**Kick-off: tracked off-road vehicle for the building-kit range**

Our range has wheeled models but nothing that crawls up a ramp of books. Retailers ask for a battery-driven tracked off-road vehicle that a child of eight or over plugs together without tools, then takes apart to build something else.

**Volume and cost**
- 30,000 kits a year.
- Factory cost of at most 9 euros a kit, without cells.

**It must fit our building system**
- Round holes of 7.7 mm on a 10 mm pitch, in beams up to 10 mm thick.
- Cross-shaped axles, 7.5 mm across, with arms 2.4 mm thick.
- Exposed gears of module 1, with a 20 degree pressure angle.

**Built vehicle**
- At most 240 x 150 x 120 mm, with any movable trim at rest.
- At most 350 g with cells.
- Some of the body can be posed by hand and stays where it is put.

**Driving**
- Forward, stop and reverse from a control on the vehicle. Steering is welcome only if the cost allows it.
- 0.2 to 0.4 m/s on a level floor.
- Climbs a 20 degree ramp.
- Passes over objects 5 mm high that lie between its tracks.

**Supply**
- 3 V from two AA alkaline cells (LR6, up to 14.5 x 50.5 mm), which the child can change.
- Three hours of driving on a set.
- Children will hold the tracks fast with the motor on. Nothing may overheat.

**Handling and safety**
- A child's hand presses down with 50 N on whatever houses the motor and cells, while the vehicle stands on the floor. It must not break or collapse.
- Indoor use. Electrical safety to IEC 62115.

Processes and suppliers are open. Please come back with a layout, the numbers behind it and a list of what still needs testing.

---

## What the ramp, the hand and the held track ask for

At the mass limit the vehicle weighs 3.4 N, so a 20 degree ramp pulls it back with 3.4 × sin 20° = 1.2 N. If the track's band runs 20.9 mm from the axle, that is 24.5 mN m, plus track drag. One turn lays down 131 mm of track, so 0.2 to 0.4 m/s means 92 to 183 rpm.

A 50 N hand near the middle puts about 25 N on each axle. A held track stalls the motor, so the circuit must protect itself.

## Choosing the layout

| Question | Taken | Alternative | Why it loses |
|---|---|---|---|
| Drive | One motor for both tracks | One motor a track, which steers | A second motor and gearbox work against the 9 euros |
| Backbone | The closed drive unit, with beams pinned to it | A beam frame with the unit hung inside | More beams around a box that is already stiff |
| Rear axle | On slanted beams behind the unit | In the unit's side rails | The rails' last hole is 70 mm behind the front axle. The unit's middle is at 60 mm, and the ramp shifts its weight back by 27 × tan 20° = 10 mm, to the tipping point |
| Reduction | 28:1 inside, 2:1 outside | 28:1 straight to the wheels | At the motor's rated 1 mN m and 60 % efficiency the wheels get 17 mN m, and the ramp needs 24.5 |
| Outer gear | 40 teeth | 60 teeth, for 3:1 | Its 31 mm tip radius exceeds the 26.8 mm axle height |
| Track | One closed loop | 61 plugged links | 122 pieces a kit instead of two |

The wheelbase is 134.3 mm. The rear axle hangs lower in the frame than the front one, so the unit leans nose down by 6.3 degrees.

## From 7,300 rpm to a crawl

A size 130 motor gives 1 mN m at 7,300 rpm. Three spur stages of module 0.5 (9:28, 10:30, 10:30) give 28:1, and a 20-tooth gear driving a 40-tooth one makes 56:1. At 60 % efficiency the front axle gets 1 × 56 × 0.6 = 33.6 mN m at 130 rpm. The ramp needs 24.5, which leaves about 9 for drag. The 0.4 A expected on the level already means more drag than that. At 2.4 mN m an ampere the climb takes 0.4 + 24.5 / 33.6 / 2.4 = 0.7 A, and the fuse holds 0.5 A. Speed falls evenly from 0.33 m/s at 0.4 A to none at the stalled 1.36 A, so the ramp is climbed at 0.33 × 0.66 / 0.96 = 0.23 m/s. A metre of books takes about 4 s, too short for a resettable fuse to trip at 0.7 A; a climb in a warm room must confirm it.

The last small pinion is loaded most. At stall, ignoring losses, 3 × 28 = 84 mN m at 7.5 mm radius is 11.2 N. Over 3.8 mm of face with a form factor of 0.3, that is 11.2 / (3.8 × 0.5 × 0.3) = 20 MPa, which acetal carries.

Both wheel axles turn directly in the beams' holes with 0.2 mm of play. At these speeds ball bearings would only add cost. The near wheel stands 9 mm further out than the far one, because the large gear sits inside it. It takes 11.4 N of the hand's load, 27 mm outside the rail's middle. The axle's section modulus is 23 mm³, so the stress is 11.4 × 27 / 23 = 13 MPa. With the hand at the unit's near front corner it takes about 31 N, or 36 MPa, which acetal still bears.

## A track that stays on

Each track has 61 ribs. Twenty pitches of 6.55 mm go round a wheel and the other 41 fill the two runs. Five blades on each wheel reach between the track's guide lugs, four pitches apart. The lugs stand astride a 10 mm rim.

The loop is moulded 1.1 % short, so it sits stretched. I estimate 1.7 N of pull in each run. Three shallow joint marks on the ribs have no mechanical task.

## The tail: one rigid triangle and one stiff chain

Seven-hole arms and braces form a triangle behind the unit. Nine-hole arms and braces would lift the tail fins by about 16 mm, to 123 mm, and break the height limit.

The slanted beams pivot at the triangle's foot. With the shell and two short links they form a four-bar chain, which only pin friction holds. The hand turns it with 25 N × 15 mm = 375 N mm. At the unit's rear edge it would put 39 N on the rear axle, or 590 N mm. I estimate that the loosest pins hold 570 N mm, so there they may slip. As they do, the cross beam between the slanted ones sinks toward the unit, and a prop on the unit's top stops it after 0.2 mm. Even with no friction in the pins the prop takes only 590 / 34 = 17 N, which bends the beam above it with 17 × 50 / 4 / 30 = 7 MPa.

The tail stands on two hollow pegs of the unit and, behind them, on one pin between two cross beams. Even without help from the braces, 39 N × 30 mm shared by two pegs of 29 mm³ gives 20 MPa, and 39 N × 20 mm on the pin's 34 mm³ gives 23 MPa. Whether they creep out is a question for testing. At a rear corner the hand also twists the tail with 39 N × 25 mm = 975 N mm. The pin turns at about 80 N mm, so the braces must take the rest, which isn't worked out yet. Each side rail sees 12.5 N × 50 mm on 80 mm³ at its first pin hole, or 8 MPa. With the hand at the unit's front corner the nearer rail takes about 41 N, or 26 MPa, which ABS still bears.

Four fins turn on single pegs. Friction of about 80 N mm, an estimate, holds them in any pose.

## Inside the drive unit

The cells lie side by side. End to end they would need 101 mm, more than the whole 90 mm unit. The bay, 29.8 mm wide and 54.4 mm long, takes two of 14.5 x 50.5 mm with their contacts. The motor and gearbox fill the front and the switch board lies over the cells.

Everything wired sits on the base, so the case lifts off without pulling a lead. Red and black leads run from the cells to a two-pole plug, and yellow and blue ones from a three-pole plug to the motor. The different housings prevent a swap that would drive anything. Shoulders keep a reversed cell off its contact, and the bay is marked for polarity.

Total resistance is 2.2 ohm, so a stalled motor draws 3 / 2.2 = 1.36 A. The resettable fuse on the switch board is sure to trip at 1.0 A. Weaker cells can leave just under that flowing, which heats the winding with 1.0² × 1.6 = 1.6 W for as long as the track is held. So a thermal cut-out lies on the motor's can, in series with the blue lead. It opens at 72 °C, while ABS softens at about 90 °C. On the level the winding makes only 0.4² × 1.6 = 0.26 W, so driving should leave it closed; a test must confirm the temperature.

## Joints for small hands

Pins and pegs are tubes with two ribs, 7.88 mm over the ribs in a 7.7 mm hole. They spring oval, so the grip varies less with tolerance than a solid peg's would. At the limits of size 0.10 mm of squeeze remains. I estimate that a pin slides with 21 N, or up to 45 N in a blind socket; children of eight must try building and taking apart without tools.

Wheels and loose gears grip the axle with two pads. The motor axle has a collar that the near rail shuts in, so it stays put when a gear is pulled off.

## Materials and processes

At 30,000 kits a year, with many pieces repeated in each kit, moulding suits them; whether moulds for 31 different pieces pay isn't costed yet.

| Pieces | Material | Process | What it asks of the shape |
|---|---|---|---|
| Beams, connectors, right-angle adapters | ABS | Injection moulding | Cored triangles between holes; draft each way from the middle |
| Pins, two-to-one adapters, prop | Acetal | Injection moulding | Bores with draft |
| Axles, all gears, inner gear plate | Acetal | Injection moulding | Even walls; room for gate marks at the seats |
| Wheels, shell, fins | ABS | Injection moulding | Thin walls, mostly 1.4 to 1.5 mm |
| Case, base, lid, slider, outer gear plate | ABS | Injection moulding | Thin ribs; windows over the lid rails instead of slides |
| Tracks | TPE | Injection moulding round a mandrel | Lugs and slots that strip off |
| Switch board | FR4 | Etching and soldering | One flat board |
| Motor, switch, fuse, thermal cut-out, plugs and sockets, contacts, steel gear pins, screws | Bought | – | Stock sizes |

## Building it and opening it again

The factory solders the cut-out to the motor, builds the gearbox and plugs in the motor. Contacts, gearbox and board go into the base, then the case goes on with a hook and two screws. The screw heads lie in the cell bay.

The child slips in the motor axle, then pins on the rails, tail, prop, links, shell and fins. Axles, gears and wheels follow, and the tracks are stretched on last. Cells change through a sliding lid without disturbing the build.

## Check against the brief

| Target | Verdict |
|---|---|
| 240 x 150 x 120 mm | Met: 212 x 135 x 107 mm, fins at rest |
| 350 g | Met by estimate: 290 g; to be weighed |
| System holes, axles, gears | Met: 7.7 mm holes 10 mm apart, beams up to 10 mm thick, axles 7.5 mm across with 2.4 mm arms, module 1 at 20° |
| Poseable body | Four fins; holding to be tested |
| Forward, stop, reverse | Met, by a three-position switch; no steering |
| 0.2 to 0.4 m/s | Met by calculation on fresh cells: 0.28 at rated load, 0.33 at the 0.4 A expected on the level; under 0.2 once the cells give less than about 2.2 V; if that comes within the three hours, the drag must fall |
| 20 degree ramp | Torque suffices by calculation, but the fuse holds less than the climb draws; drag, grip and the fuse in a warm room to be tested |
| 5 mm objects | Met: 5.8 mm under the large gear, the lowest point |
| Three hours | 0.4 A × 3 h = 1.2 Ah; to be tested |
| Held tracks | Guarded, but no temperature is shown yet: the fuse trips at 1.0 A, and below about 2.2 V, where it may not, the cut-out opens at 72 °C; temperatures to be tested |
| 50 N hand | Not fully shown: the stresses worked out stay below yield, and at the unit's rear edge, where the loosest chain may slip, the prop stops it; the twist at a rear corner and the case's 1.5 mm roof must be worked out; chain and peg grip to be tested |
| IEC 62115 | To be tested |
| 9 euros | Not costed; one motor, plain bearings and repeated pieces serve it; moulds, bought parts and assembly must be priced |

Two weak spots of my layout stay open. If a child leaves out the prop, the chain depends on friction, and if it slips the vehicle squats. Before release the prop must become part of a piece that the build can't do without. On the ramp the motor draws 0.7 A, more than the 0.5 A that the fuse holds, so a long climb may trip it. Either the drag must fall, or a fuse must hold 0.7 A and the cut-out be proven to protect a held motor alone.

design.py (build123d, millimetres) builds the pieces and their assembly, and ends with product, the parts list, where each made piece names the folder of its shop programs. Its other words: bodies: what moves as one, the first standing still; joins: how the copies of a body hold; joints: a tree, each at 0 in the pose drawn; after: joints that move first; holds_by: the pair that keeps a setting, or hand, or load; flexible: thin and springy; couples: gears, screws, belts and cables; rolls: how it runs on the floor; cables: drawn only; order: each copy with the way it comes from, and how far; show: about six seconds of the product at work; comes_out: pulls right out; along: threaded on before the wire is fixed; in_place: wound, tied or threaded where it sits; limbs: a latch, tab or flap that bends as part of its piece; yearly: how many are made in a year; spec: the ratings, loads, sizes and flows of such a product; turn: leaves its place by turning; drives: what moves each axis; tolerances: datums, sizes and fits that matter, by piece. Part 1 of 3:

FILE: design.py
"""Tracked off-road rover, plugged together from a moulded building kit and driven by one 3 V motor unit."""

from functools import cache
from math import acos, atan2, cos, degrees, pi, radians, sin, tan

from build123d import *


# ---- The kit's grid ----
PITCH = 10.0
BEAM = 9.9  # across a beam; along its holes it is one pitch thick
BEAM_CORNER, BEAM_DRAFT = 0.4, 1.0
DRAFT = 0.75
BORE, MOUTH, MOUTH_DEPTH = 7.7, 8.1, 0.4  # the grid hole and its lead-in step
GRIP = 2.8  # each core pin leaves a band this long without draft, where the hole grips
SOCKET_DEPTH, SOCKET_CORE, SOCKET_CORE_DEPTH = 5.2, 7.0, 9.0  # end sockets, with a shoulder for the pin
# Pins and pegs are tubes that clear the bore and touch it only on two opposite ribs, so that they spring oval by 0.18
PEG, PEG_BODY, PEG_RIB, PEG_RAMP = BORE + 0.18, 7.5, 1.8, 1.0  # over and between the ribs, a rib's land, and its run-in
PEG_LENGTH, PEG_BORE, PIN_BORE, PEG_TIP, LEAD = 4.7, 5.5, 4.6, 0.2, 0.3
GRIP_TOLERANCE, FINE_TOLERANCE, SEAT_POSITION = 0.042, 0.032, 0.1  # plus or minus on the kit's fits and on the gearbox's; the zone of a gear pin
SHORT_PIN, LONG_PIN = 9.8, 13.4  # lengths
COLLAR = (8.0, 0.4)  # round a pin's waist, shut in between the mouths of two holes
PIN_FLUTES, PIN_FLUTE_DEPTH, PIN_FLUTE_START = 4, 0.4, 1.6
POCKET, POCKET_WEB = [(-1.9, 3.9), (0, 1.1), (1.9, 3.9)], 1.4  # coring between two holes
RELIEF_FLOOR, RELIEF_TUBE = 3.7, 4.8  # coring that bares the tube of an end socket
ADAPTER_PLATE = 1.3
PROP_CAP, PROP_PLAY = 2.2, 0.2  # the prop's closed top, and its play under the cross beam that it stops
AXLE, AXLE_ARM, AXLE_PLAY = 7.5, 2.4, 0.08  # cross section, and its play in a hub
AXLE_GRIP, PAD_RAMP = 0.16, 0.8  # two pads in the springy end of a wheel's or loose gear's hub squeeze one pair of arms
WHEEL_AXLE, MOTOR_AXLE = 100.0, 27.0
AXLE_COLLAR, COLLAR_PLAY = (9.0, 1.2), 0.3  # on the motor axle, and its play to the rail and all round in the case's wall
SIDE_GAP = 1.0  # between a beam and the gear or wheel beside it

# ---- Gears outside the motor unit, and wheels ----
PRESSURE_ANGLE = 20
MODULE, BACKLASH, SMALL_TEETH, LARGE_TEETH = 1.0, 0.16, 20, 40
GEAR_WIDTH, GEAR_WEB, GEAR_RIM, HUB = 9.0, 1.6, 1.5, 10.4
GEAR_FACE = (0.5, 1.2, 4.0, 8.0)  # teeth start, reach full height, begin their bevel and end
GEAR_MIDDLE, GEAR_PADS = 3.0, (5.2, 8.0)
GATE_NOTCH = 0.7  # across a gear hub's end at each arm of its bore: it clears the gate mark of the wheel that seats there
GEAR_WINDOWS = 11.2  # radius on which the large gear's four holes lie
WHEEL_WIDTH, RIM_WIDTH, RIM_BORE, WHEEL_WALL = 24.0, 10.0, 33.6, 1.5
RIM_SHIFT = -0.5  # the rim has stub teeth, on whose tips the track runs at the pitch of the blades
DRUM, DRUM_WIDTH = 29.4, 23.0
SPOKES, SPOKE_WIDTH, SPOKE_TIP, SPOKE_SETBACK = 5, 6.2, 11.3, 6.0
HUB_END, GATE_ROOM = 0.6, 0.5  # the spokes slope down to it; a dimple in the seat clears the axle's gate mark
WHEEL_PADS = (1.6, 4.4)  # from the hub's mouth, on the two jaws that its slit leaves
BLADE, BLADE_REACH, BLADE_ROUND, LUGS_A_BLADE = 1.6, 20.0, 5.0, 4  # sprocket blades between the track's lugs

# ---- Track: TPE of 70 Shore A ----
STRIP_RIBS = (20, 20, 21)
TRACK_WIDTH, TRACK_BAND = 19.5, 1.3
TRACK_SINK = 0.7  # the loop is drawn and moulded free, this far inside the rims' tips: fitted, it is stretched 1.1 % and each run pulls with 1.7 N
RIB_HEIGHT, RIB_BASE, RIB_CREST, RIB_TOP_WIDTH, RIB_CROWN = 6.0, 4.2, 1.3, 14.0, 0.5
LUG_HEIGHT, LUG_BASE, LUG_TIP, LUG_ROW = 2.7, (2.8, 4.2), (1.2, 2.4), 7.3
TRACK_SLOT, SLOT_DRAFT = (2.4, 5.0), 8
FIRST_RIB, FIRST_JOINT, JOINT_GROOVE = 5.4, -3, (0.6, 1.2)
JOINT_TAB, JOINT_TAB_ROW = (1.6, 2.4), 4.4

# ---- Shell: x from its red pin, z from the feet of its bosses ----
SHELL_WALL, SHELL_BOSS, SHELL_BLEND = 1.5, 10.0, 4.0
SHELL_CROWN = [(-90, 1.9), (-50, 7.2), (-20, 9.5), (0, 8.0), (18, 4.6), (50, -3.1)]
SHELL_FLANKS = [(17.2, 0.10, 0.75), (22.3, 0.4, 0.85)]  # nose and wing: height at the origin, rise along x, fall along y
SHELL_OUTLINE = [(-75.2, 5.7), (-12, 18.4), (3.5, 25.2), (31.2, 39.6), (35.3, 35.6), (35.3, 27.6), (15.1, 9.8)]
SHELL_WINDOWS = [
    [(-46.3, 7.9), (-16.4, 8.3), (-14.2, 16.1), (-19.3, 15.1), (-21.7, 11.2), (-46, 9.1)],
    [(-11, 11), (-6.6, 14.1), (-5.8, 16.5), (3.6, 20.7), (8.4, 24.5), (7.6, 25.4), (-9.5, 17.3)],
    [(-6.2, 9.7), (11.8, 11.4), (17.6, 16.3), (0.8, 14.5)],
    [(5, 17.6), (20.3, 19), (27, 25), (25, 27), (17.6, 21.7), (9.4, 20.7)],
]
SHELL_BOSSES = [(-70, -60, -50), (-30,), (-10, 0, 10)]  # spine holes, by the boss that they share
SHELL_TIP_HOLE, SHELL_TIP_FOOT = (30, 30), -1.5
SHELL_HOLES = [*[(x, 0, 0) for xs in SHELL_BOSSES for x in xs], *[(SHELL_TIP_HOLE[0], s * SHELL_TIP_HOLE[1], SHELL_TIP_FOOT) for s in (1, -1)]]
SHELL_NOSE_NOTCH = -72.6  # ahead of it the first boss is left open
SHELL_PIN_SINK = 0.2  # of its pins' collars, under the bosses' feet

# ---- Fin: x along its root, y outward, z from the root's holes ----
FIN_WALL, FIN_ROOT, FIN_ROOT_TOP, FIN_FOOT, FIN_ROOT_ROUND = 1.4, 4.7, 6.2, -5.0, 4.6
FIN_SECTIONS = {-23: (6.2, 1.4, -6.7), 61: (35.8, 12.4, -14.3)}  # x: heights at the three stations
FIN_STATIONS = (-13, 20, 53)
FIN_KNEE = (30.2, 17.6, 9.6)  # the ridge ends here on the trailing edge
FIN_RIDGE, FIN_VALLEY = 10.0, 8.0  # radii of the blends over the ridge and at the root
FIN_OUTLINE = [(-10, 0, 0), (10, 0, 0), (10, FIN_ROOT, 0), (*FIN_KNEE[:2], 6), (42, 30, 60), (49.6, 39.4, 2.4), (20, 40, 3), (-10, 6.6, 1)]  # x, y, corner radius
FIN_WINDOW = [(3.6, 13.7), (14.3, 16.4), (22, 24), (32, 26.6), (34.2, 28.7), (17.7, 28.7)]
FIN_HOLES, FIN_BOSS = [(25, 34.6), (35, 34.6)], 9.8

# ---- Motor unit: origin on its output axis, midway between its sides ----
CASE = (90.2, 50.2, 30.0)  # at its rim
CASE_MIDDLE, CASE_WALL, CASE_CORNER, CASE_EDGE, CASE_DRAFT = 30.0, 1.5, 3.0, 0.7, 0.6
CASE_PEG = 4.0  # the two in front; those behind have the full length
TOP_SOCKETS = [(10, 0), (50, 0), *[(x, y) for x in (-10, 50, 70) for y in (-20, 20)]]
SIDE_SOCKETS = (20, 40)
CHEEK, CHEEK_FOOT = 3.4, -1.8  # ribs that lengthen a side socket
HOOK_WINDOW, HOOK_HEIGHT = (4.2, 2.2), -6.5
HOOK, HOOK_BARB, HOOK_FLANK, HOOK_CATCH = (1.0, 3.6), 0.7, 4, HOOK_HEIGHT - HOOK_WINDOW[1] / 2 + 0.2
RIB, PLAY = 1.2, 0.1  # inner walls, and the play of pieces that are shut in
RIB_ROOT = 0.4  # radius at the roots of ribs and posts; walls meet in a radius of half their thickness
CASE_SCREWS, BOARD_SCREWS = [(37, 0), (62, 0)], [(28, 0), (46, 0)]
SCREW, SCREW_LENGTH, SCREW_HEAD, SCREW_PILOT, SCREW_CLEAR, SCREW_BOSS = 2.2, 6.5, (4.2, 1.83), 1.7, 2.5, 4.6
TOP, FRONT, REAR = CASE[2] / 2, CASE_MIDDLE - CASE[0] / 2, CASE_MIDDLE + CASE[0] / 2
CEILING, FLOOR = TOP - CASE_WALL, CASE_WALL - TOP

CELL, CELL_LENGTH, CELL_NUB = 14.3, 50.3, (5.1, 1.2)  # IEC LR6, 14.5 x 50.5 at most
CELL_Y, CELL_Z, CELL_SADDLES, SADDLE_FOOT = 7.4, -6.2, (32.5, 56), -3.0
BAY_FRONT, BAY_REAR, BAY_SIDE, BAY_ROOF = 17.8, 72.2, 14.9, 1.2
CELL_MARK, MARK_LINE, MARK_DEPTH, MARK_SIGN = (30, 8), 0.8, 0.25, 4.0  # which way each cell lies, IEC 62115
LID_SIDE, LID_TONGUE, LID_TONGUE_Z, LID_PLAY = 16.1, 17.4, (-13.9, -12.9), 0.2
LID_TABS, LID_TAB, LID_TRAVEL = (24, 44, 64), 7.0, 8.0  # the lid's rails, each under a window
LID_GRIPS, LID_GRIP = (58, 61, 64, 67), (1.2, 18, 0.4)
# The latch is flush with the lid and lifts with 3.6 N; a thumb on the grips slides it over its sloping catch with 9 N
LATCH, LATCH_ROOT, LATCH_TIP, LATCH_FINGER, LATCH_LIFT = (4.0, 2.2), 32.0, 9.8, 1.5, 4.0
LATCH_BARB, LATCH_FLANKS = 1.0, (2.4, 0.8, 0.85)  # its depth, and the lengths of lead-in, crest and catch
LATCH_WINDOW, LATCH_PLAY = (5.0, 5.0), 0.1
BAY_TOP, LEDGE, LID_RAIL = BAY_ROOF + RIB, LID_TONGUE_Z[1] + LID_PLAY, LID_SIDE + LID_PLAY + PLAY
LID_FRONT, LATCH_WAY, LATCH_SILL = BAY_FRONT - RIB - 0.2, LATCH[0] / 2 + 0.4, LATCH_TIP + sum(LATCH_FLANKS) + LATCH_PLAY

# Stock AA contacts drop from above into grooves in the bay's ends, stand on a ledge and are shut in by ribs of the case
CONTACT, CONTACT_AXIS, CONTACT_LINK = (0.3, 12.0, 13.0), 4.3, 3.0  # plate, the cell's axis over its foot, the bridge's link
BUTTON, SOLDER_TAB, SOLDER_HOLE = (4.0, 0.7), (3.0, 4.5), 1.2
COIL, COIL_WIRE, COIL_TURNS, COIL_FREE = (7.4, 3.9), 0.6, 4, 7.0  # 1.6 N/mm: 5 N on a cell of 49.2, 7 N on one of 50.5
GROOVE, GROOVE_DRAFT, CONTACT_LEDGE, KEEPERS = 0.5, 0.5, 0.9, (-3.5, 3.5)
SHOULDER, NUB_GAP, COIL_GAP, GAP_DRAFT = 1.5, 5.9, 8.6, 3  # only a cell's plus nub passes between the shoulders to the button
CONTACT_FOOT, PLUS_END = CELL_Z - CONTACT_AXIS, CONTACT[0] + BUTTON[1]
COIL_FITTED = BAY_REAR - BAY_FRONT - CELL_LENGTH - PLUS_END - CONTACT[0]

BOARD, BOARD_CORNER, BOARD_AT = (30.0, 30.0, 1.0), 1.0, Vector(35, 2.5, 5.0)  # on two posts and two ribs of the base
BOARD_RIBS, BOARD_RIB, BOARD_POST_FOOT, BOSS_WAY = (-11.0, 15.4), (23, 41), -1.0, 5.6
SWITCH_AT, SWITCH_BODY, SWITCH_THROW = Vector(37, 10), (16.0, 7.0, 5.0), 3.0
SWITCH_PINS, SWITCH_PIN, SWITCH_PIN_HOLE = [(x, y) for y in (-1.25, 1.25) for x in (-6, -3, 3, 6)], (0.6, 2.4), 0.8
SWITCH_LEVER = (2.0, 4.0)
FUSE, FUSE_AT = (4.5, 3.2, 0.8), (32, -7)  # size 1812
SOCKET, SOCKET_ROOM, SOCKET_PIN, SOCKET_PIN_HOLE = (7.6, 5.9, 4.8), (4.8, 4.8, 3.6), (0.5, 3.4), 0.75  # JST PH, side entry, with two poles
POLE_PITCH, SOCKET_PINS_BACK, PLUG_GRIP, PLUG_KEY, PLUG_SQUEEZE = 2.0, 6.25, (2.0, 5.8, 4.5), 1.0, 0.04
SOCKETS = {"cells": (1, -8.5), "motor": (-1, 11.5)}  # the board's edge that each faces, and where across
POLES = {"cells": 2, "motor": 3}  # the motor's middle pole is empty: its plug doesn't enter the cells' socket, and theirs closes no circuit in its own
WIRE, WIRE_FORK, WIRE_FORK_AT = 1.0, (2.4, 4.0), 67.4  # the fork keeps the red lead clear of a screw boss
SLIDER, KNOB, KNOB_TOP, KNOB_GROOVE = (21.0, 8.6, 1.2), 6.0, 20.0, (0.8, 0.5, 1.6)
KNOB_PLAY = 0.3  # beside and above
BOARD_TOP = BOARD_AT.Z + BOARD[2]
SWITCH_TOP = BOARD_TOP + SWITCH_BODY[2]
SLIDER_UNDER = CEILING - KNOB_PLAY - SLIDER[2] - SWITCH_TOP

# Three spur stages of 9:28, 10:30 and 10:30 give 28:1
FINE_MODULE, FINE_BACKLASH, SHIFT, PINION_ADDENDUM = 0.5, 0.1, 0.35, 1.28
MESH_IN = 0.05  # centres stand this much closer, for the play that the tooth force takes up; 1.28 pairs of teeth stay in contact
PINION_TEETH, FIRST_TEETH, SECOND_TEETH, OUTPUT_TEETH = 9, (28, 10), (30, 10), 30
STAGE_ANGLES = (30, -90.5, 183.5)  # from the output to the second pin, on to the first pin, on to the motor
STAGE_FACES = [(9.8, 12.5), (13.3, 16.0), (16.5, 20.3)]  # the wheels' faces, from the unit's middle toward the near side
INNER_PLATE, OUTER_PLATE = (6.5, 9.0), (20.5, 23.1)
PLATE_OUTLINE = [(-13.1, FLOOR), (12.4, FLOOR), (12.4, CEILING - 0.2), (-4, CEILING - 0.2), (-4, 8), (-13.1, 8)]
PILLARS, PILLAR, PILLAR_PEG, PILLAR_PLAY, PLATE_SCREW = [(-1, 10.7), (-10.2, -10.4)], 4.8, (2.5, 3.0), 0.25, (-10.2, 5.0)
GEAR_PIN, GEAR_PIN_LENGTH, GEAR_PIN_GRIP, RUN, GEAR_SLEEVE = 1.5, 16.0, 0.05, 0.08, 3.3
PIN_SLOT = 0.6  # the first pin's room in the outer plate, along the line to the second; their distance scatters by 0.1 each way
PLATE_EDGE = 0.4  # chamfer on the outer plate, which leads the case on and clears its rounded corner
PINION_BORE = 1.92
OUTPUT_STUB, OUTPUT_SHOULDER, OUTPUT_TIP, OUTPUT_FLOOR = 2.6, 3.5, INNER_PLATE[0] + 0.7, 1.5
AXLE_SEAT, AXLE_WAY = STAGE_FACES[2][0] + OUTPUT_FLOOR, AXLE_COLLAR[0] + 2 * COLLAR_PLAY  # the motor axle's floor in the output gear, and its hole in the case
JOURNAL_PLAY, END_PLAY, MOTOR_PLAY = 0.14, 0.15, 0.2
MOTOR_CAN, MOTOR_FLATS, MOTOR_LENGTH, MOTOR_NOSE, MOTOR_TAIL = 20.1, 15.1, 25.0, (6.15, 1.7), (10.0, 2.3)  # size 130, FA-130 outline
MOTOR_SHAFT, MOTOR_SHAFT_LENGTH, MOTOR_SHAFT_OUT, ARMATURE = 2.0, 38.0, 9.4, (12.6, -17.0, -5.0)
MOTOR_TABS, MOTOR_TAB = [(-3.5, -23.2), (3.5, -23.2)], (1.8, 0.4, 2.2)
# The thermal cut-out lies on the can beside the case's ribs; its strips stand clear of the can
CUT_OUT, CUT_OUT_AT, CUT_OUT_LEAD, CUT_OUT_STRIP = (2.8, 1.0, 6.0), (5.15, -16.5), -12.6, (1.8, 0.2)
MOTOR_RIBS = (5, 12)
THRUST_LEAD = 0.8  # chamfer that leads the case's thrust rib down behind the inner gear plate


def polar(length, angle):
    return Vector(length * cos(radians(angle)), length * sin(radians(angle)))


def heading(a, b):
    return degrees(atan2(b.Y - a.Y, b.X - a.X))


def elbow(a, reach_a, b, reach_b):
    """The point at these distances from a and b, left of the way from a to b."""
    span = (b - a).length
    return a + polar(reach_a, heading(a, b) + degrees(acos((reach_a**2 + span**2 - reach_b**2) / (2 * reach_a * span))))


SECOND_AT = polar(FINE_MODULE * (OUTPUT_TEETH + SECOND_TEETH[1]) / 2 - MESH_IN, STAGE_ANGLES[0])
FIRST_AT = SECOND_AT + polar(FINE_MODULE * (SECOND_TEETH[0] + FIRST_TEETH[1]) / 2 - MESH_IN, STAGE_ANGLES[1])
MOTOR_AT = FIRST_AT + polar(FINE_MODULE * (FIRST_TEETH[0] + PINION_TEETH) / 2 - MESH_IN, STAGE_ANGLES[2])

# ---- The frame from the side: x to the rear and height, from the front axle ----
FRONT_AXLE, OUTPUT = Vector(0, 0), Vector(MODULE * (SMALL_TEETH + LARGE_TEETH) / 2, 0)
PIVOT, BRACE_FOOT, LINK_FOOT = Vector(120, 0), Vector(100, 20), Vector(40, 20)
SLANT = 47.5
NOSE_FIN_ANGLE, TAIL_FIN_ANGLE = 14.6, 17.0
FRONT_SPOKE, REAR_SPOKE = 68.5, 40.7
SIDE = 2.5 * PITCH  # the rails' inner faces
REAR_AXLE = PIVOT + polar(2 * PITCH, -SLANT)
SADDLE = PIVOT - polar(5 * PITCH, -SLANT)
APEX = elbow(BRACE_FOOT, 6 * PITCH, PIVOT, 6 * PITCH)
LINK_TOP = elbow(LINK_FOOT, 2 * PITCH, SADDLE, 6 * PITCH)
SHELL_ANGLE, ARM_ANGLE = heading(LINK_TOP, SADDLE), heading(PIVOT, APEX)
NOSE = LINK_TOP - polar(PITCH, SHELL_ANGLE)
TAIL = APEX - polar(PITCH, ARM_ANGLE)
PROP_HEIGHT = SADDLE.Y - (PITCH + BEAM * sin(radians(SHELL_ANGLE))) / 2 - TOP - PROP_PLAY  # from the unit's top to the cross beam's lowest edge
WHEELBASE, RAKE = REAR_AXLE.length, -heading(FRONT_AXLE, REAR_AXLE)
# Fitted, twenty pitches go once round a wheel, on the band's middle line; the other ribs make up the two runs.
TRACK_PITCH = 2 * WHEELBASE / (sum(STRIP_RIBS) - SPOKES * LUGS_A_BLADE)
TRACK_LINE = SPOKES * LUGS_A_BLADE * TRACK_PITCH / (2 * pi)
RIM_TIP, LOOP_LINE = TRACK_LINE - TRACK_BAND / 2, TRACK_LINE - TRACK_SINK
LOOP_PITCH = 2 * (WHEELBASE + pi * LOOP_LINE) / sum(STRIP_RIBS)
AXLE_HEIGHT = LOOP_LINE + TRACK_BAND / 2 + RIB_HEIGHT
GEAR_Y = -(SIDE + PITCH + SIDE_GAP)
NEAR_TRACK, FAR_TRACK = GEAR_Y - GEAR_WIDTH - WHEEL_WIDTH / 2, -GEAR_Y + WHEEL_WIDTH / 2
WHEEL_SEAT = (WHEEL_AXLE - (FAR_TRACK - NEAR_TRACK - WHEEL_WIDTH)) / 2  # an axle bottoms in its wheels, which keeps the side gaps

UP = (Align.CENTER, Align.CENTER, Align.MIN)
DOWN = (Align.CENTER, Align.CENTER, Align.MAX)


# ---- Features that many pieces share ----
def lean(height, angle=DRAFT):
    return height * tan(radians(angle))


def turned(points):
    """A body of revolution about z, from (radius, z) points."""
    with BuildPart() as body:
        with BuildSketch(Plane.XZ):
            Polygon(*points, align=None)
        revolve(axis=Axis.Z)
    return body.part


def slab(xs, ys, z0, z1, taper=0.0):
    """A rectangular rib or pocket that narrows from z0 toward z1."""
    with BuildPart() as body:
        with BuildSketch(Plane.XY.offset(z0)):
            with Locations((sum(xs) / 2, sum(ys) / 2)):
                Rectangle(abs(xs[1] - xs[0]), abs(ys[1] - ys[0]))
        extrude(amount=z1 - z0, taper=taper)
    return body.part


def post(d, z0, z1):
    """A round boss or cored hole with draft, d across at z0."""
    return turned([(0, z0), (d / 2, z0), (d / 2 - lean(abs(z1 - z0)), z1), (0, z1)])


def mouth(band):
    """The stepped and drafted lead-in of a grid hole, from its face at z = 0 down to its gripping band."""
    step = MOUTH_DEPTH + (MOUTH - BORE) / 2
    taper = [(BORE / 2 + lean(band - step, 2), -step)] if band > step else []
    return [(MOUTH / 2, 0), (MOUTH / 2 - lean(MOUTH_DEPTH, 3), -MOUTH_DEPTH), *taper, (BORE / 2, -max(band, step))]


@cache
def grid_hole(thick):
    upper = [(r, z + thick / 2) for r, z in mouth(thick / 2 - GRIP)]
    return turned([(0, thick / 2), *upper, *[(r, -z) for r, z in upper[::-1]], (0, -thick / 2)])


@cache
def socket(cored=False):
    """A blind grid hole below z = 0; a cored one goes on, narrower, past the pin's shoulder."""
    core = [(SOCKET_CORE / 2, -SOCKET_DEPTH), (SOCKET_CORE / 2 - lean(SOCKET_CORE_DEPTH - SOCKET_DEPTH), -SOCKET_CORE_DEPTH), (0, -SOCKET_CORE_DEPTH)]
    return turned([(0, 0), *mouth(SOCKET_DEPTH - GRIP), (BORE / 2, -SOCKET_DEPTH), *(core if cored else [(0, -SOCKET_DEPTH)])])


@cache
def boss_hole():
    """A grid hole up through a boss of a shell or fin, whose foot is at z = 0."""
    r, high = BORE / 2, 1.5 * PITCH
    return turned([(0, 0), (r + 0.2, 0), (r, LEAD), (r, 2 * GRIP), (r + lean(high - 2 * GRIP), high), (0, high)])


def ribbed(start, end):
    """The outside of a peg from z = start to its tip, with its two ribs toward x."""
    r, body = PEG / 2, PEG_BODY / 2
    land = degrees(PEG_RIB / PEG)
    foot = land + degrees(acos(body / r))
    with BuildPart() as part:
        with BuildSketch(Plane.XY.offset(start)):
            with BuildLine():
                for a in (0, 180):
                    Line(polar(body, a - foot), polar(r, a - land))
                    ThreePointArc(polar(r, a - land), polar(r, a), polar(r, a + land))
                    Line(polar(r, a + land), polar(body, a + foot))
                    ThreePointArc(polar(body, a + foot), polar(body, a + 90), polar(body, a + 180 - foot))
            make_face()
        extrude(amount=end - start)
        nose = [(r + 0.03, end - PEG_TIP - PEG_RAMP), (body - 0.03, end - PEG_TIP), (body - PEG_TIP, end), (r + 1, end)]
        add(turned(nose), mode=Mode.SUBTRACT)
    return part.part


@cache
def peg(length=PEG_LENGTH):
    """A hollow peg that stands on z = 0 and is rooted a little below it."""
    with BuildPart() as part:
        add(ribbed(-0.3, length))
        add(post(PEG_BORE, length, 0), mode=Mode.SUBTRACT)
    return part.part


@cache
def pockets(thick):
    """The four cored triangles between two holes of a beam."""
    with BuildPart() as cores:
        with BuildSketch(Plane.XY.offset(thick / 2)) as triangle:
            Polygon(*POCKET, align=None)
            fillet(triangle.vertices(), 0.5)
        extrude(amount=(POCKET_WEB - thick) / 2, taper=DRAFT)
        mirror(about=Plane.XZ)
        mirror(about=Plane.XY)
    return cores.part


def cross(arm, across):
    """The axle's section."""
    with BuildSketch() as section:
        Rectangle(across + 1, arm)
        Rectangle(arm, across + 1)
        fillet(section.vertices().filter_by(lambda v: Vector(v.X, v.Y).length < arm), 0.5)
        Circle(across / 2, mode=Mode.INTERSECT)
    return section.sketch


def cross_bore(z0, z1, pads=None, draft=0.0):
    """A hub's bore, entered at z0 through a lead-in. Its flanks turn the axle; pads, if any, grip the arms that lie along x between these two heights."""
    step, plays = 1 if z1 > z0 else -1, {z0: AXLE_PLAY + 2 * lean(abs(z1 - z0), draft), z1: AXLE_PLAY}
    if pads:
        (low, high), r, free = pads, (AXLE - AXLE_GRIP) / 2, (AXLE + plays[z0]) / 2 + 0.02
        with BuildPart() as pad:
            add(turned([(free, low - PAD_RAMP), (r, low), (r, high), (free, high + PAD_RAMP)]))
            with Locations((0, 0, (low + high) / 2)):
                Box(2 * AXLE, AXLE_ARM + 1, 2 * AXLE, mode=Mode.INTERSECT)
    with BuildPart() as bore:
        if draft:
            loft([Pos(0, 0, z) * cross(AXLE_ARM + play, AXLE + play) for z, play in plays.items()], ruled=True)
        else:
            extrude(Pos(0, 0, z0) * cross(AXLE_ARM + AXLE_PLAY, AXLE + AXLE_PLAY), amount=abs(z1 - z0), dir=(0, 0, step))
        if pads:
            add(pad.part, mode=Mode.SUBTRACT)
        add(turned([(0, z0), (AXLE / 2 + LEAD, z0), (AXLE / 2 - 1, z0 + step * (1 + LEAD)), (0, z0 + step * (1 + LEAD))]))
    return bore.part


def teeth(count, module=MODULE, shift=0.0, backlash=BACKLASH, inset=0.0, addendum=None):
    """An involute gear's outline with a tooth on +x; inset shrinks it all round, for draft."""
    pitch = module * count / 2
    base = pitch * cos(radians(PRESSURE_ANGLE))
    tip, root = pitch + module * (addendum or 1 + shift) - inset, pitch + module * (shift - 1.25) - inset
    involute = lambda r: tan(acos(base / r)) - acos(base / r)
    half = (module * (pi / 2 + 2 * shift * tan(radians(PRESSURE_ANGLE))) - backlash / 2 - 2 * inset) / (2 * pitch) + involute(pitch)
    start = max(base, root)
    flank = [(r, degrees(half - involute(r))) for r in (start + (tip - start) * (k / 4) ** 1.5 for k in range(5))]
    foot = flank[0][1]
    with BuildLine() as tooth:
        for way in (-1, 1):
            Spline(*[polar(r, way * a) for r, a in flank])
            if root < base:
                Line(polar(root, way * foot), polar(base, way * foot))
        ThreePointArc(polar(tip, -flank[-1][1]), polar(tip, 0), polar(tip, flank[-1][1]))
        ThreePointArc(polar(root, foot), polar(root, 180 / count), polar(root, 360 / count - foot))
    return Face(Wire([edge.rotate(Axis.Z, 360 * k / count) for k in range(count) for edge in tooth.edges()]))


# ---- Beams, adapters and pins ----
def beam(holes, thick=PITCH, rounded=False):
    length = (holes - 1) * PITCH + BEAM
    with BuildPart() as part:
        with BuildSketch():
            if rounded:
                SlotOverall(length, BEAM)
            else:
                RectangleRounded(length, BEAM, BEAM_CORNER)
        extrude(amount=thick / 2, both=True, taper=BEAM_DRAFT)
        with GridLocations(PITCH, 0, holes, 1):
            add(grid_hole(thick), mode=Mode.SUBTRACT)
        with GridLocations(PITCH, 0, holes - 1, 1):
            add(pockets(thick), mode=Mode.SUBTRACT)
    return part.part


def cross_beam(places):
    """A beam whose two end places are sockets along its length."""
    end, wall = places * PITCH / 2, POCKET[0][1]
    with BuildPart() as relief:
        add(slab((end - PITCH + 1, end - 1), (-wall, wall), PITCH / 2, RELIEF_FLOOR, DRAFT))
        Cylinder(RELIEF_TUBE, 2 * end, rotation=(0, 90, 0), mode=Mode.SUBTRACT)
        mirror(about=Plane.XY)
        mirror(about=Plane.YZ)
    with BuildPart() as part:
        with BuildSketch():
            RectangleRounded(2 * end, BEAM, BEAM_CORNER)
        extrude(amount=PITCH / 2, both=True, taper=BEAM_DRAFT)
        with GridLocations(PITCH, 0, places - 2, 1):
            add(grid_hole(PITCH), mode=Mode.SUBTRACT)
        if places > 3:
            with GridLocations(PITCH, 0, places - 3, 1):
                add(pockets(PITCH), mode=Mode.SUBTRACT)
        with Locations(*[Location((s * end, 0, 0), (0, s * 90, 0)) for s in (1, -1)]):
            add(socket(cored=True), mode=Mode.SUBTRACT)
        add(relief.part, mode=Mode.SUBTRACT)
    return part.part


def pegged_block(sides):
    """One grid hole in a cube, with a peg square to it on each of these sides."""
    with BuildPart() as part:
        with BuildSketch():
            RectangleRounded(PITCH, BEAM, BEAM_CORNER)
        extrude(amount=PITCH / 2, both=True, taper=BEAM_DRAFT)
        with Locations(*[Location((s * PITCH / 2, 0, 0), (0, s * 90, 0)) for s in sides]):
            add(peg())
        add(grid_hole(PITCH), mode=Mode.SUBTRACT)
    return part.part


def make_nine_hole_beam():
    return beam(9)


def make_seven_hole_wide_beam():
    return beam(7, rounded=True)


def make_seven_hole_flat_beam():
    return beam(7, PITCH / 2, rounded=True)


def make_three_hole_beam():
    return beam(3, rounded=True)


def make_five_hole_cross_beam():
    return cross_beam(5)


def make_three_hole_cross_beam():
    return cross_beam(3)


def make_one_hole_connector():
    return pegged_block((1, -1))


def make_right_angle_adapter():
    return pegged_block((1,))


def make_two_to_one_adapter():
    with BuildPart() as part:
        with BuildSketch():
            SlotOverall(PITCH + BEAM, BEAM)
        extrude(amount=ADAPTER_PLATE)
        with Locations(*[(x, 0, ADAPTER_PLATE) for x in (-PITCH / 2, PITCH / 2)]):
            add(peg(FIN_ROOT - 0.1))
        add(peg(), rotation=(180, 0, 0))
    return part.part


def make_prop():
    """A column on the unit's top that stops the cross beam between the slanted beams; the core of its peg runs on up to its cap."""
    with BuildPart() as part:
        add(post(BEAM, 0, PROP_HEIGHT))
        add(ribbed(-0.3, PEG_LENGTH), rotation=(180, 0, 0))
        add(post(PEG_BORE, -PEG_LENGTH, PROP_HEIGHT - PROP_CAP), mode=Mode.SUBTRACT)
    return part.part


def pin(length):
    """A ribbed tube with a collar at its waist and a lead-in at each end; its bore is widest at the ends."""
    collar, end = COLLAR[0] / 2, length / 2
    with BuildPart() as part:
        add(ribbed(0, end))
        add(turned([(0, 0), (collar, 0), (collar, COLLAR[1] / 2), (collar - LEAD, COLLAR[1] / 2 + LEAD), (0, COLLAR[1] / 2 + LEAD)]))
        add(post(PIN_BORE, end, 0), mode=Mode.SUBTRACT)
        mirror(about=Plane.XY)
    return part.part


def make_short_pin():
    reach = SHORT_PIN / 2 - PIN_FLUTE_START
    with BuildPart() as flute:
        with BuildSketch():
            with Locations((PIN_BORE / 2 + 0.1, 0)):
                Circle(PIN_FLUTE_DEPTH + 0.1)
        extrude(amount=reach, both=True, taper=DRAFT)
    with BuildPart() as part:
        add(pin(SHORT_PIN))
        with PolarLocations(0, PIN_FLUTES, 180 / PIN_FLUTES):
            add(flute.part)
    return part.part


def make_long_pin():
    with BuildPart() as part:
        add(pin(LONG_PIN))
    return part.part


# ---- Axles, gears, wheels and tracks ----
def axle(length):
    """Along x, with one pair of arms in the xy plane."""
    r, end = AXLE / 2, length / 2
    with BuildPart() as part:
        extrude(Plane.YZ * cross(AXLE_ARM, AXLE), amount=end, both=True)
        for s in (1, -1):
            add(turned([(r - 2 * LEAD, end), (r + LEAD, end - 3 * LEAD), (r + LEAD, end)]), rotation=(0, s * 90, 0), mode=Mode.SUBTRACT)
    return part.part


def make_wheel_axle():
    return axle(WHEEL_AXLE)


def make_motor_axle():
    """Its +x end slips into the output gear. Its collar turns in the case's wall, where the near rail shuts it in"""
    (d, thick), face = AXLE_COLLAR, AXLE_SEAT + MOTOR_AXLE / 2 - SIDE + COLLAR_PLAY
    with BuildPart() as part:
        add(axle(MOTOR_AXLE))
        add(turned([(0, face), (d / 2, face), (d / 2, face + thick), (0, face + thick)]), rotation=(0, 90, 0))
    return part.part


def kit_gear(count):
    """A spur gear whose teeth run out in a bevel on the outer side, on a web and a hub."""
    tip, root = MODULE * (count / 2 + 1), MODULE * (count / 2 - 1.25)
    z0, z1, z2, z3 = GEAR_FACE
    rim, hub, slope = root - GEAR_RIM, HUB / 2, lean(GEAR_WIDTH)
    low, high = GEAR_MIDDLE - GEAR_WEB / 2, GEAR_MIDDLE + GEAR_WEB / 2
    blank = [(0, 0), (hub, 0), (hub + slope, low), (rim - slope, low), (rim, z0), (tip - 0.8, z0), (tip + 0.1, z1), (tip + 0.1, z2),
             (root - 0.2, z3), (rim, z3), (rim - slope, high), (hub + slope, high), (hub, GEAR_WIDTH), (0, GEAR_WIDTH)]
    with BuildPart() as part:
        extrude(teeth(count), amount=GEAR_WIDTH, dir=(0, 0, 1))
        add(turned(blank), mode=Mode.INTERSECT)
        add(cross_bore(0, GEAR_WIDTH, GEAR_PADS), mode=Mode.SUBTRACT)
        with Locations((0, 0, GEAR_WIDTH)), PolarLocations(0, 2, angular_range=180):
            Box(HUB + 1, AXLE_ARM + AXLE_PLAY, GATE_NOTCH, align=DOWN, mode=Mode.SUBTRACT)
        if rim > GEAR_WINDOWS + BORE / 2:
            with PolarLocations(GEAR_WINDOWS, 4):
                Hole(BORE / 2, GEAR_WIDTH)
    return part.part


def make_large_gear():
    return kit_gear(LARGE_TEETH)


def make_small_gear():
    return kit_gear(SMALL_TEETH)


def rib_between(profile, thick, widest):
    """A radial wall with this (radius, z, corner radius) profile, whose flanks lean in from the height where it is widest."""
    with BuildPart() as wall:
        with BuildSketch(Plane.XZ) as side:
            Polygon(*[p[:2] for p in profile], align=None)
            for r, z, *corner in profile:
                if corner:
                    fillet(side.vertices().sort_by_distance((r, z, 0))[0], *corner)
        extrude(amount=thick, both=True)
        with BuildSketch(Plane.YZ):
            flank = [(thick / 2 - lean(abs(dz)), widest + dz) for dz in (-WHEEL_WIDTH, 0, WHEEL_WIDTH)]
            Polygon(*flank, *[(-y, z) for y, z in flank[::-1]], align=None)
        extrude(amount=2 * BLADE_REACH, mode=Mode.INTERSECT)
    return wall.part


def make_wheel():
    """Outer face toward +z. The spokes are channels, cored from the inner side."""
    end, drum, lip, rim, web = WHEEL_WIDTH / 2, DRUM / 2, DRUM_WIDTH / 2, RIM_WIDTH / 2, WHEEL_WALL / 2
    inside, hub, fall = drum - WHEEL_WALL - lean(lip), HUB / 2, WHEEL_WALL * 1.1
    foot = SPOKE_SETBACK - end
    channel = rib_between([(hub + 1, foot), (inside + 0.05, foot), (inside - 0.2, end - 3), (SPOKE_TIP + fall - 1.6, end - 3), (hub + 1 + lean(end), HUB_END - 0.6)],
                          SPOKE_WIDTH - 2 * WHEEL_WALL + 0.3, foot)
    spoke = rib_between([(hub - 1, foot), (drum - 0.8, foot), (drum - 0.5, 0), (drum - 0.65, end), (SPOKE_TIP, end), (hub - 0.6, HUB_END), (hub - 1, HUB_END)], SPOKE_WIDTH, 0)
    reach, flush = BLADE_REACH - lean(lip), lip - LEAD - 0.2
    blade = rib_between([(drum - 1, -flush), (reach, -flush, BLADE_ROUND), (BLADE_REACH, 0), (reach, flush, BLADE_ROUND), (drum - 1, flush)], BLADE, 0)
    stub, slit = RIM_TIP / MODULE - LARGE_TEETH / 2, AXLE_ARM / 2 + 0.2
    with BuildPart() as part:
        loft([Pos(0, 0, z) * teeth(LARGE_TEETH, shift=RIM_SHIFT, inset=lean(abs(z)), addendum=stub) for z in (-rim, 0, rim)], ruled=True)
        add(turned([(0, -rim), (RIM_BORE / 2, -rim), (RIM_BORE / 2 - lean(rim), -web), (drum - 1, -web),
                    (drum - 1, web), (RIM_BORE / 2 - lean(rim), web), (RIM_BORE / 2, rim), (0, rim)]), mode=Mode.SUBTRACT)
        wall = [(drum - lean(lip), lip - LEAD), (drum - lean(lip) - LEAD, lip), (inside + lean(lip), lip)]
        add(turned([(drum, 0), *wall, (inside, 0), *[(r, -z) for r, z in wall[::-1]]]))
        add(post(HUB + 2 * lean(end), HUB_END - 0.3, -end))
        with PolarLocations(0, SPOKES):
            add(spoke)
            add(blade)
            add(channel, mode=Mode.SUBTRACT)
        add(cross_bore(-end, WHEEL_SEAT - end, [z - end for z in WHEEL_PADS], draft=DRAFT), mode=Mode.SUBTRACT)
        add(post(AXLE_ARM + 1, WHEEL_SEAT - end, WHEEL_SEAT - end + GATE_ROOM), mode=Mode.SUBTRACT)
        add(slab((-slit, slit), (-hub - 0.5, hub + 0.5), -end, foot - 0.3, DRAFT), mode=Mode.SUBTRACT)
        add(post(AXLE, HUB_END, WHEEL_SEAT - end + WHEEL_WALL), mode=Mode.SUBTRACT)
    return part.part


def on_track(s):
    """The place s along the middle of the band, from the top of the front wheel: x runs with it, y points out."""
    half, s = WHEELBASE + pi * LOOP_LINE, s % (LOOP_PITCH * sum(STRIP_RIBS))
    run, s = divmod(s, half)
    wrap = degrees(max(s - WHEELBASE, 0) / LOOP_LINE)
    return Rot(0, 0, 180 * run) * Pos(min(s, WHEELBASE) - WHEELBASE / 2, 0) * Rot(0, 0, -wrap) * Pos(0, LOOP_LINE)


def make_track():
    """Ribs outside, two rows of guide lugs inside that the wheels' blades push on, and a slot between each two ribs."""
    edge, skin, crest = TRACK_WIDTH / 2, TRACK_BAND / 2, TRACK_BAND / 2 + RIB_HEIGHT
    ribs = [FIRST_RIB + k * LOOP_PITCH for k in range(sum(STRIP_RIBS))]
    joints = [ribs[FIRST_JOINT + sum(STRIP_RIBS[:k])] for k in range(len(STRIP_RIBS))]
    with BuildPart() as rib:
        with BuildSketch():
            Polygon((-RIB_BASE / 2 - 0.15, skin - 0.6), (RIB_BASE / 2 + 0.15, skin - 0.6), (RIB_CREST / 2 - 0.1, crest + 0.3), (0.1 - RIB_CREST / 2, crest + 0.3), align=None)
        extrude(amount=edge, both=True)
        with BuildSketch(Plane.ZY):
            with BuildLine():
                shoulder = (RIB_TOP_WIDTH / 2, crest - RIB_CROWN)
                ThreePointArc(shoulder, (0, crest), (-shoulder[0], shoulder[1]))
                Polyline(shoulder, (edge - 0.1, skin - 0.4), (edge - 0.1, 0), (0.1 - edge, 0), (0.1 - edge, skin - 0.4), (-shoulder[0], shoulder[1]))
            make_face()
        extrude(amount=RIB_BASE, both=True, mode=Mode.INTERSECT)
    with BuildPart() as lugs:
        for size, depth in ((LUG_BASE, skin - 0.3), (LUG_TIP, skin + LUG_HEIGHT)):
            with BuildSketch(Plane.XZ.offset(depth)):
                with Locations((0, LUG_ROW)):
                    Rectangle(*size)
        loft(ruled=True)
        mirror(about=Plane.XY)
    with BuildPart() as seam:
        with BuildSketch():
            Polygon((0, crest - JOINT_GROOVE[1]), (JOINT_GROOVE[0] / 2, crest), (-JOINT_GROOVE[0] / 2, crest), align=None)
        extrude(amount=edge, both=True)
        with Locations(*[(0, crest, s * JOINT_TAB_ROW) for s in (1, -1)]):
            Box(RIB_BASE, *JOINT_TAB, align=(Align.MAX, Align.MAX, Align.CENTER))
    with BuildPart() as slot:
        with BuildSketch(Plane.XZ.offset(skin + 0.1)):
            Rectangle(*TRACK_SLOT)
        extrude(amount=-TRACK_BAND - 0.2, taper=SLOT_DRAFT)
    with BuildPart() as part:
        with BuildSketch():
            SlotCenterToCenter(WHEELBASE, 2 * LOOP_LINE + TRACK_BAND)
            SlotCenterToCenter(WHEELBASE, 2 * LOOP_LINE - TRACK_BAND, mode=Mode.SUBTRACT)
        extrude(amount=edge, both=True)
        with Locations(*[on_track(s) for s in ribs]):
            add(rib.part)
            add(lugs.part)
        with Locations(*[on_track(s + LOOP_PITCH / 2) for s in ribs]):
            add(slot.part, mode=Mode.SUBTRACT)
        with Locations(*[on_track(s) for s in joints]):
            add(seam.part, mode=Mode.SUBTRACT)
    return part.part


# ---- Shell and fins ----
def shell_form(drop):
    """All that lies under the shell's crown and flanks, when they are lowered by drop."""
    (x0, z0), (x1, z1), deep, wide = SHELL_CROWN[0], SHELL_CROWN[-1], -50, 55
    with BuildPart() as above_flanks:
        with Locations((0, wide, 0)):
            Box(6 * wide, 2 * wide, 4 * wide)
        for height, rise, fall in SHELL_FLANKS:
            split(bisect_by=Plane((0, 0, height - 1.2 * drop), z_dir=(-rise, fall, 1)), keep=Keep.TOP)
        fillet(above_flanks.edges().filter_by(lambda e: 1 < e.center().Y < 2 * wide - 1 and abs(e.center().X) < wide and e.center().Z < wide), 2 * SHELL_BLEND + drop)
    with BuildPart() as form:
        with BuildSketch(Plane.XZ):
            with BuildLine():
                Spline(*[(x, z - drop) for x, z in SHELL_CROWN])
                Polyline((x1, z1 - drop), (x1, deep), (x0, deep), (x0, z0 - drop))
            make_face()
        extrude(amount=wide, both=True)
        add(above_flanks.part, mode=Mode.SUBTRACT)
        add(above_flanks.part.mirror(Plane.XZ), mode=Mode.SUBTRACT)
        crown = form.faces().filter_by(GeomType.EXTRUSION)[0]
        fillet(crown.edges().filter_by(lambda e: x0 + 1 < e.center().X < x1 - 0.5 and abs(e.center().Y) < wide - 1), SHELL_BLEND - drop)
    return form.part


def make_shell():
    high = SHELL_CROWN[2][1] + 2
    with BuildPart() as bosses:
        with BuildSketch():
            for xs in SHELL_BOSSES:
                with Locations((sum(xs) / len(xs), 0)):
                    if len(xs) > 1:
                        SlotCenterToCenter(xs[-1] - xs[0], SHELL_BOSS - 0.2)
                    else:
                        Circle(SHELL_BOSS / 2 - 0.1)
        extrude(amount=high, taper=-DRAFT)
        with Locations(*[(SHELL_TIP_HOLE[0], s * SHELL_TIP_HOLE[1]) for s in (1, -1)]):
            add(post(SHELL_BOSS, high / 2, SHELL_TIP_FOOT))
        add(slab((SHELL_CROWN[0][0], SHELL_NOSE_NOTCH), (-PITCH, PITCH), 0, high, DRAFT), mode=Mode.SUBTRACT)
    with BuildPart() as room:
        add(shell_form(SHELL_WALL))
        add(bosses.part, mode=Mode.SUBTRACT)
    with BuildPart() as part:
        with BuildSketch(Plane.XY.offset(-high)) as plan:
            Polygon(*[(x, -y) for x, y in SHELL_OUTLINE], *SHELL_OUTLINE[::-1], align=None)
            fillet(plan.vertices(), 1)
            for window in SHELL_WINDOWS:
                with BuildSketch(mode=Mode.SUBTRACT) as opening:
                    Polygon(*window, align=None)
                    fillet(opening.vertices(), 0.25)
                    mirror(about=Plane.XZ)
        extrude(amount=2 * high)
        add(shell_form(0), mode=Mode.INTERSECT)
        add(room.part, mode=Mode.SUBTRACT)
        with Locations(*SHELL_HOLES):
            add(boss_hole(), mode=Mode.SUBTRACT)
    return part.part


def fin_form(drop):
    """All that lies under the fin's top, when it is lowered by drop: flat over the root, up to a ridge, then a twisted blade."""
    y0, _, y1 = FIN_STATIONS
    deep, rise = -45, (FIN_KNEE[2] - FIN_ROOT_TOP) / (FIN_KNEE[1] - FIN_ROOT)
    with BuildPart() as form:
        for x, heights in FIN_SECTIONS.items():
            with BuildSketch(Plane.YZ.offset(x)):
                with BuildLine():
                    ThreePointArc(*[(y, z - drop) for y, z in zip(FIN_STATIONS, heights)])
                    Polyline((y1, heights[-1] - drop), (y1, deep), (y0, deep), (y0, heights[0] - drop))
                make_face()
        loft(ruled=True)
        with BuildSketch(Plane.YZ) as root:
            top, past = FIN_ROOT_TOP - drop, y1 + 1
            Polygon((y0 - 1, top), (FIN_ROOT, top), (past, top + rise * (past - FIN_ROOT)), (past, -deep), (y0 - 1, -deep), align=None)
            fillet(root.vertices().sort_by_distance((FIN_ROOT, top, 0))[0], FIN_VALLEY + drop)
        extrude(amount=2 * max(FIN_SECTIONS), both=True, mode=Mode.SUBTRACT)
        slanting = form.edges().filter_by(lambda e: abs((e @ 0).X - (e @ 1).X) > 0.5 and abs((e @ 0).Y - (e @ 1).Y) > 0.5)
        fillet(slanting, FIN_RIDGE - drop)
    return form.part


def fin_pockets():
    """Coring between the root's two holes, under the adapter's plate"""
    web = FIN_ROOT - POCKET_WEB / 2
    return Location((0, web, 0), (90, 0, 0)) * Compound(pockets(2 * web).solids().filter_by_position(Axis.Z, 0, web))


def make_right_fin():
    high = FIN_KNEE[2] + 3
    with BuildPart() as root:
        with BuildSketch(Plane.XZ) as face:
            waist = PITCH - lean(FIN_ROOT_TOP - FIN_FOOT)
            Polygon((-waist, FIN_FOOT), (waist, FIN_FOOT), (PITCH, FIN_ROOT_TOP), (-PITCH, FIN_ROOT_TOP), align=None)
            fillet(face.vertices().group_by(Axis.Y)[0], FIN_ROOT_ROUND)
        extrude(amount=-FIN_ROOT)
        add(slab((-2 * PITCH, 2 * PITCH), (-1, FIN_ROOT - 0.02), FIN_ROOT_TOP, FIN_FOOT, DRAFT), mode=Mode.INTERSECT)
    with BuildPart() as room:
        add(fin_form(FIN_WALL))
        add(root.part, mode=Mode.SUBTRACT)
        with BuildSketch(Plane.XY.offset(FIN_FOOT)):
            with Locations(((FIN_HOLES[0][0] + FIN_HOLES[1][0]) / 2, FIN_HOLES[0][1])):
                SlotCenterToCenter(PITCH, FIN_BOSS)
        extrude(amount=high, taper=-DRAFT, mode=Mode.SUBTRACT)
    with BuildPart() as part:
        with BuildSketch(Plane.XY.offset(-high)) as plan:
            Polygon(*[p[:2] for p in FIN_OUTLINE], align=None)
            for x, y, radius in FIN_OUTLINE:
                if radius:
                    fillet(plan.vertices().sort_by_distance((x, y, 0))[0], radius)
            with BuildSketch(mode=Mode.SUBTRACT) as opening:
                Polygon(*FIN_WINDOW, align=None)
                fillet(opening.vertices(), 0.25)
        extrude(amount=2 * high)
        add(fin_form(0), mode=Mode.INTERSECT)
        add(room.part, mode=Mode.SUBTRACT)
        with Locations(*[(x, y, FIN_FOOT) for x, y in FIN_HOLES]):
            add(boss_hole(), mode=Mode.SUBTRACT)
        with Locations(*[Location((x, 0, 0), (90, 0, 0)) for x in (-PITCH / 2, PITCH / 2)]):
            add(socket(), mode=Mode.SUBTRACT)
        add(fin_pockets(), mode=Mode.SUBTRACT)
    return part.part


def make_left_fin():
    with BuildPart() as part:
        add(mirror(make_right_fin(), about=Plane.XZ, mode=Mode.PRIVATE))
    return part.part


# ---- Motor unit: case, base and lid ----
def motor_section(play=0.0):
    with BuildSketch() as section:
        Circle(MOTOR_CAN / 2 + play)
        Rectangle(2 * MOTOR_CAN, MOTOR_FLATS + play, mode=Mode.INTERSECT)
    return section.sketch


def pilot_hole(mouth_z, end):
    """For a screw that enters at mouth_z, with a lead-in; it goes on, with draft, to core the boss."""
    step, r = 1 if end > mouth_z else -1, SCREW_PILOT / 2
    seat = mouth_z + step * (SCREW_LENGTH - 2)
    return turned([(0, mouth_z), (r + LEAD, mouth_z), (r, mouth_z + step * LEAD), (r, seat), (r - lean(abs(end - seat)), end), (0, end)])


def case_form(inset):
    """The case's outer body, or what lies inset within its walls."""
    with BuildPart() as form:
        with BuildSketch(Plane.XY.offset(-TOP)):
            with Locations((CASE_MIDDLE, 0)):
                RectangleRounded(CASE[0] - 2 * inset, CASE[1] - 2 * inset, CASE_CORNER - inset)
        extrude(amount=CASE[2] - inset, taper=CASE_DRAFT)
    return form.part


def roots(part, form):
    """The edges where ribs and bosses meet the faces of the form that they stand on."""
    skin = form.shell()
    return [edge for edge in new_edges(form, combined=part) if skin.distance_to(edge @ 0.5) < 1e-4]


def thrust_rib():
    """It backs the inner gear plate over the output gear's shoulder while a gear is pushed onto the motor axle, and runs on through the motor's ribs"""
    xs, ys = (MOTOR_AT.X - RIB / 2, MOTOR_AT.X + RIB / 2), (MOTOR_PLAY - INNER_PLATE[0], MOTOR_RIBS[-1])
    with BuildPart() as rib:
        add(slab(xs, ys, CEILING, MOTOR_AT.Y + MOTOR_FLATS / 2 + MOTOR_PLAY, CASE_DRAFT))
        chamfer(rib.edges().group_by(Axis.Z)[0].sort_by(Axis.Y)[0], THRUST_LEAD)
    return rib.part

def case_room():
    """The case's inside, with its bosses and ribs and their rounded roots"""
    ys, foot = {s: (s * (SIDE - SOCKET_DEPTH), s * CASE[1] / 2) for s in (1, -1)}, TOP - SOCKET_DEPTH - RIB
    cheeks = [(x + t * (CHEEK - 0.2), x + t * (CHEEK + CASE_WALL + 0.1)) for x in SIDE_SOCKETS for t in (-1, 1)]
    with BuildPart() as room:
        add(case_form(CASE_WALL))
        plain = room.part
        with Locations(*TOP_SOCKETS):
            add(post(BORE + 2 * RIB + 0.2, CEILING, foot), mode=Mode.SUBTRACT)
        for s in (1, -1):  # the last cheek is joined fully to the socket behind it
            add(slab(cheeks[-1], ys[s], CEILING, CHEEK_FOOT, CASE_DRAFT), mode=Mode.SUBTRACT)
            add(slab((cheeks[-1][0], SIDE_SOCKETS[-1] + PITCH), ys[s], CEILING, foot, CASE_DRAFT), mode=Mode.SUBTRACT)
        on_walls = [edge for edge in roots(room.part, plain) if edge.center().Z < CEILING - PLAY]
        fillet([*on_walls, *room.edges().group_by(Axis.Z)[-1]], CASE_WALL / 2)
        plain = room.part
        with Locations(*CASE_SCREWS):
            add(post(SCREW_BOSS + 0.2, CEILING, BAY_TOP), mode=Mode.SUBTRACT)
        keepers = [((TOP_SOCKETS[0][0] + PITCH / 2 - 0.6, BAY_FRONT + SHOULDER), 0), *[((BAY_REAR - SHOULDER, REAR), y) for y in KEEPERS]]
        for xs, y in keepers:  # they hold the contacts down
            add(slab(xs, (y - 0.7, y + 0.7), CEILING, CONTACT_FOOT + CONTACT[2] + 2 * PLAY, CASE_DRAFT), mode=Mode.SUBTRACT)
        for s in (1, -1):  # three ribs round each side socket
            for x in SIDE_SOCKETS:
                add(slab((x - RIB / 2 - 0.1, x + RIB / 2 + 0.1), ys[s], CEILING, CHEEK, CASE_DRAFT), mode=Mode.SUBTRACT)
            for xs in cheeks[:-1]:
                add(slab(xs, ys[s], CEILING, CHEEK_FOOT, CASE_DRAFT), mode=Mode.SUBTRACT)
        for y in MOTOR_RIBS:  # they hold the motor down
            add(slab((MOTOR_AT.X - 3.5, MOTOR_AT.X + 3.5), (y - 0.7, y + 0.7), CEILING, MOTOR_AT.Y + MOTOR_FLATS / 2 + MOTOR_PLAY, CASE_DRAFT), mode=Mode.SUBTRACT)
        add(thrust_rib(), mode=Mode.SUBTRACT)
        fillet(roots(room.part, plain), RIB_ROOT)
    return room.part


def make_motor_case():
    """A tub, open below, with grid sockets in its top and sides and two pegs at each end."""
    wall, end = CASE[1] / 2, CASE[0] / 2 - PLAY
    with BuildPart() as part:
        add(case_form(0))
        fillet(part.edges().group_by(Axis.Z)[-1], CASE_EDGE)
        add(case_room(), mode=Mode.SUBTRACT)
        for s, length in ((-1, CASE_PEG), (1, PEG_LENGTH)):
            with Locations(*[Location((CASE_MIDDLE + s * (end - 0.1), y, 0), (0, s * 90, 0)) for y in (-PITCH, PITCH)]):
                add(peg(length + 0.1))
        with Locations(*[(x, y, TOP) for x, y in TOP_SOCKETS]):
            add(socket(), mode=Mode.SUBTRACT)
        with Locations(*[Location((x, s * SIDE, 0), (-s * 90, 0, 0)) for x in SIDE_SOCKETS for s in (1, -1)]):
            add(socket(), mode=Mode.SUBTRACT)
        with Locations((0, -wall, 0)):  # for the motor axle and its collar
            Cylinder(AXLE_WAY / 2, 3 * CASE_WALL, rotation=(90, 0, 0), mode=Mode.SUBTRACT)
        with Locations(*CASE_SCREWS):
            add(pilot_hole(BAY_TOP, CEILING - 0.2), mode=Mode.SUBTRACT)
        with Locations((FRONT, 0, HOOK_HEIGHT)):
            Box(3 * CASE_WALL, *HOOK_WINDOW, mode=Mode.SUBTRACT)
        with BuildSketch(Plane.XY.offset(CEILING)):
            with Locations(SWITCH_AT):
                SlotCenterToCenter(2 * (SWITCH_THROW + KNOB_PLAY), KNOB + 2 * KNOB_PLAY)
        extrude(amount=CASE_WALL, mode=Mode.SUBTRACT)
        add(slab((BAY_REAR, REAR + 1), (-LID_TONGUE - LID_PLAY, LID_TONGUE + LID_PLAY), -TOP, LEDGE), mode=Mode.SUBTRACT)  # the lid's way out
    return part.part


def contact_gaps():
    """Between the shoulders at the bay's front end, which is at x = 0: for a button on the near side and a coil on the far one."""
    with BuildPart() as gaps:
        for y, gap in ((-CELL_Y, NUB_GAP), (CELL_Y, COIL_GAP)):
            foot, top = gap / 2, gap / 2 + lean(BAY_TOP - CONTACT_FOOT, GAP_DRAFT)
            with BuildSketch(Plane.YZ.offset(GROOVE / 2)):
                Polygon((y - foot, CONTACT_FOOT), (y + foot, CONTACT_FOOT), (y + top, BAY_TOP), (y - top, BAY_TOP), align=None)
            extrude(amount=SHOULDER + GROOVE)
    return gaps.part


def contact_seats():
    """All that is cut from that end: grooves for the plates, the gaps, and the free coil's way in through the roof."""
    half = CONTACT[1] / 2 + PLAY
    with BuildPart() as seats:
        add(contact_gaps())
        for y, gap in ((-CELL_Y, NUB_GAP), (CELL_Y, COIL_GAP)):
            add(slab((0, GROOVE), (y - half, y + half), CONTACT_FOOT, BAY_TOP, -GROOVE_DRAFT))
            add(slab((CONTACT_LEDGE, SHOULDER + 0.3), (y - gap / 2, y + gap / 2), LEDGE, CONTACT_FOOT))
        add(slab((SHOULDER, CONTACT[0] + COIL_FREE + 0.3), (CELL_Y - COIL_GAP / 2, CELL_Y + COIL_GAP / 2), BAY_ROOF, BAY_TOP))
    return seats.part


def cell_saddles():
    """They hang from the bay's roof and keep the cells apart."""
    with BuildPart() as saddles:
        for x in CELL_SADDLES:
            add(slab((x - RIB / 2, x + RIB / 2), (-CELL_Y / 2, CELL_Y / 2), BAY_ROOF, SADDLE_FOOT, DRAFT))
        with Locations(*[((BAY_FRONT + BAY_REAR) / 2, s * CELL_Y, CELL_Z) for s in (1, -1)]):
            Cylinder(CELL / 2 + PLAY, BAY_REAR - BAY_FRONT, rotation=(0, 90, 0), mode=Mode.SUBTRACT)
    return saddles.part


def cell_mark():
    """A cell's outline with its plus end toward +x, and the two signs."""
    length, wide = CELL_MARK
    with BuildSketch() as mark:
        Rectangle(length, wide)
        Rectangle(length - 2 * MARK_LINE, wide - 2 * MARK_LINE, mode=Mode.SUBTRACT)
        with Locations((length / 2, 0)):
            Rectangle(2 * MARK_LINE, wide / 2, align=(Align.MIN, Align.CENTER))
        with GridLocations(length - wide, 0, 2, 1):
            Rectangle(MARK_LINE, MARK_SIGN)
        with Locations(((length - wide) / 2, 0)):
            Rectangle(MARK_SIGN, MARK_LINE)
    return mark.sketch
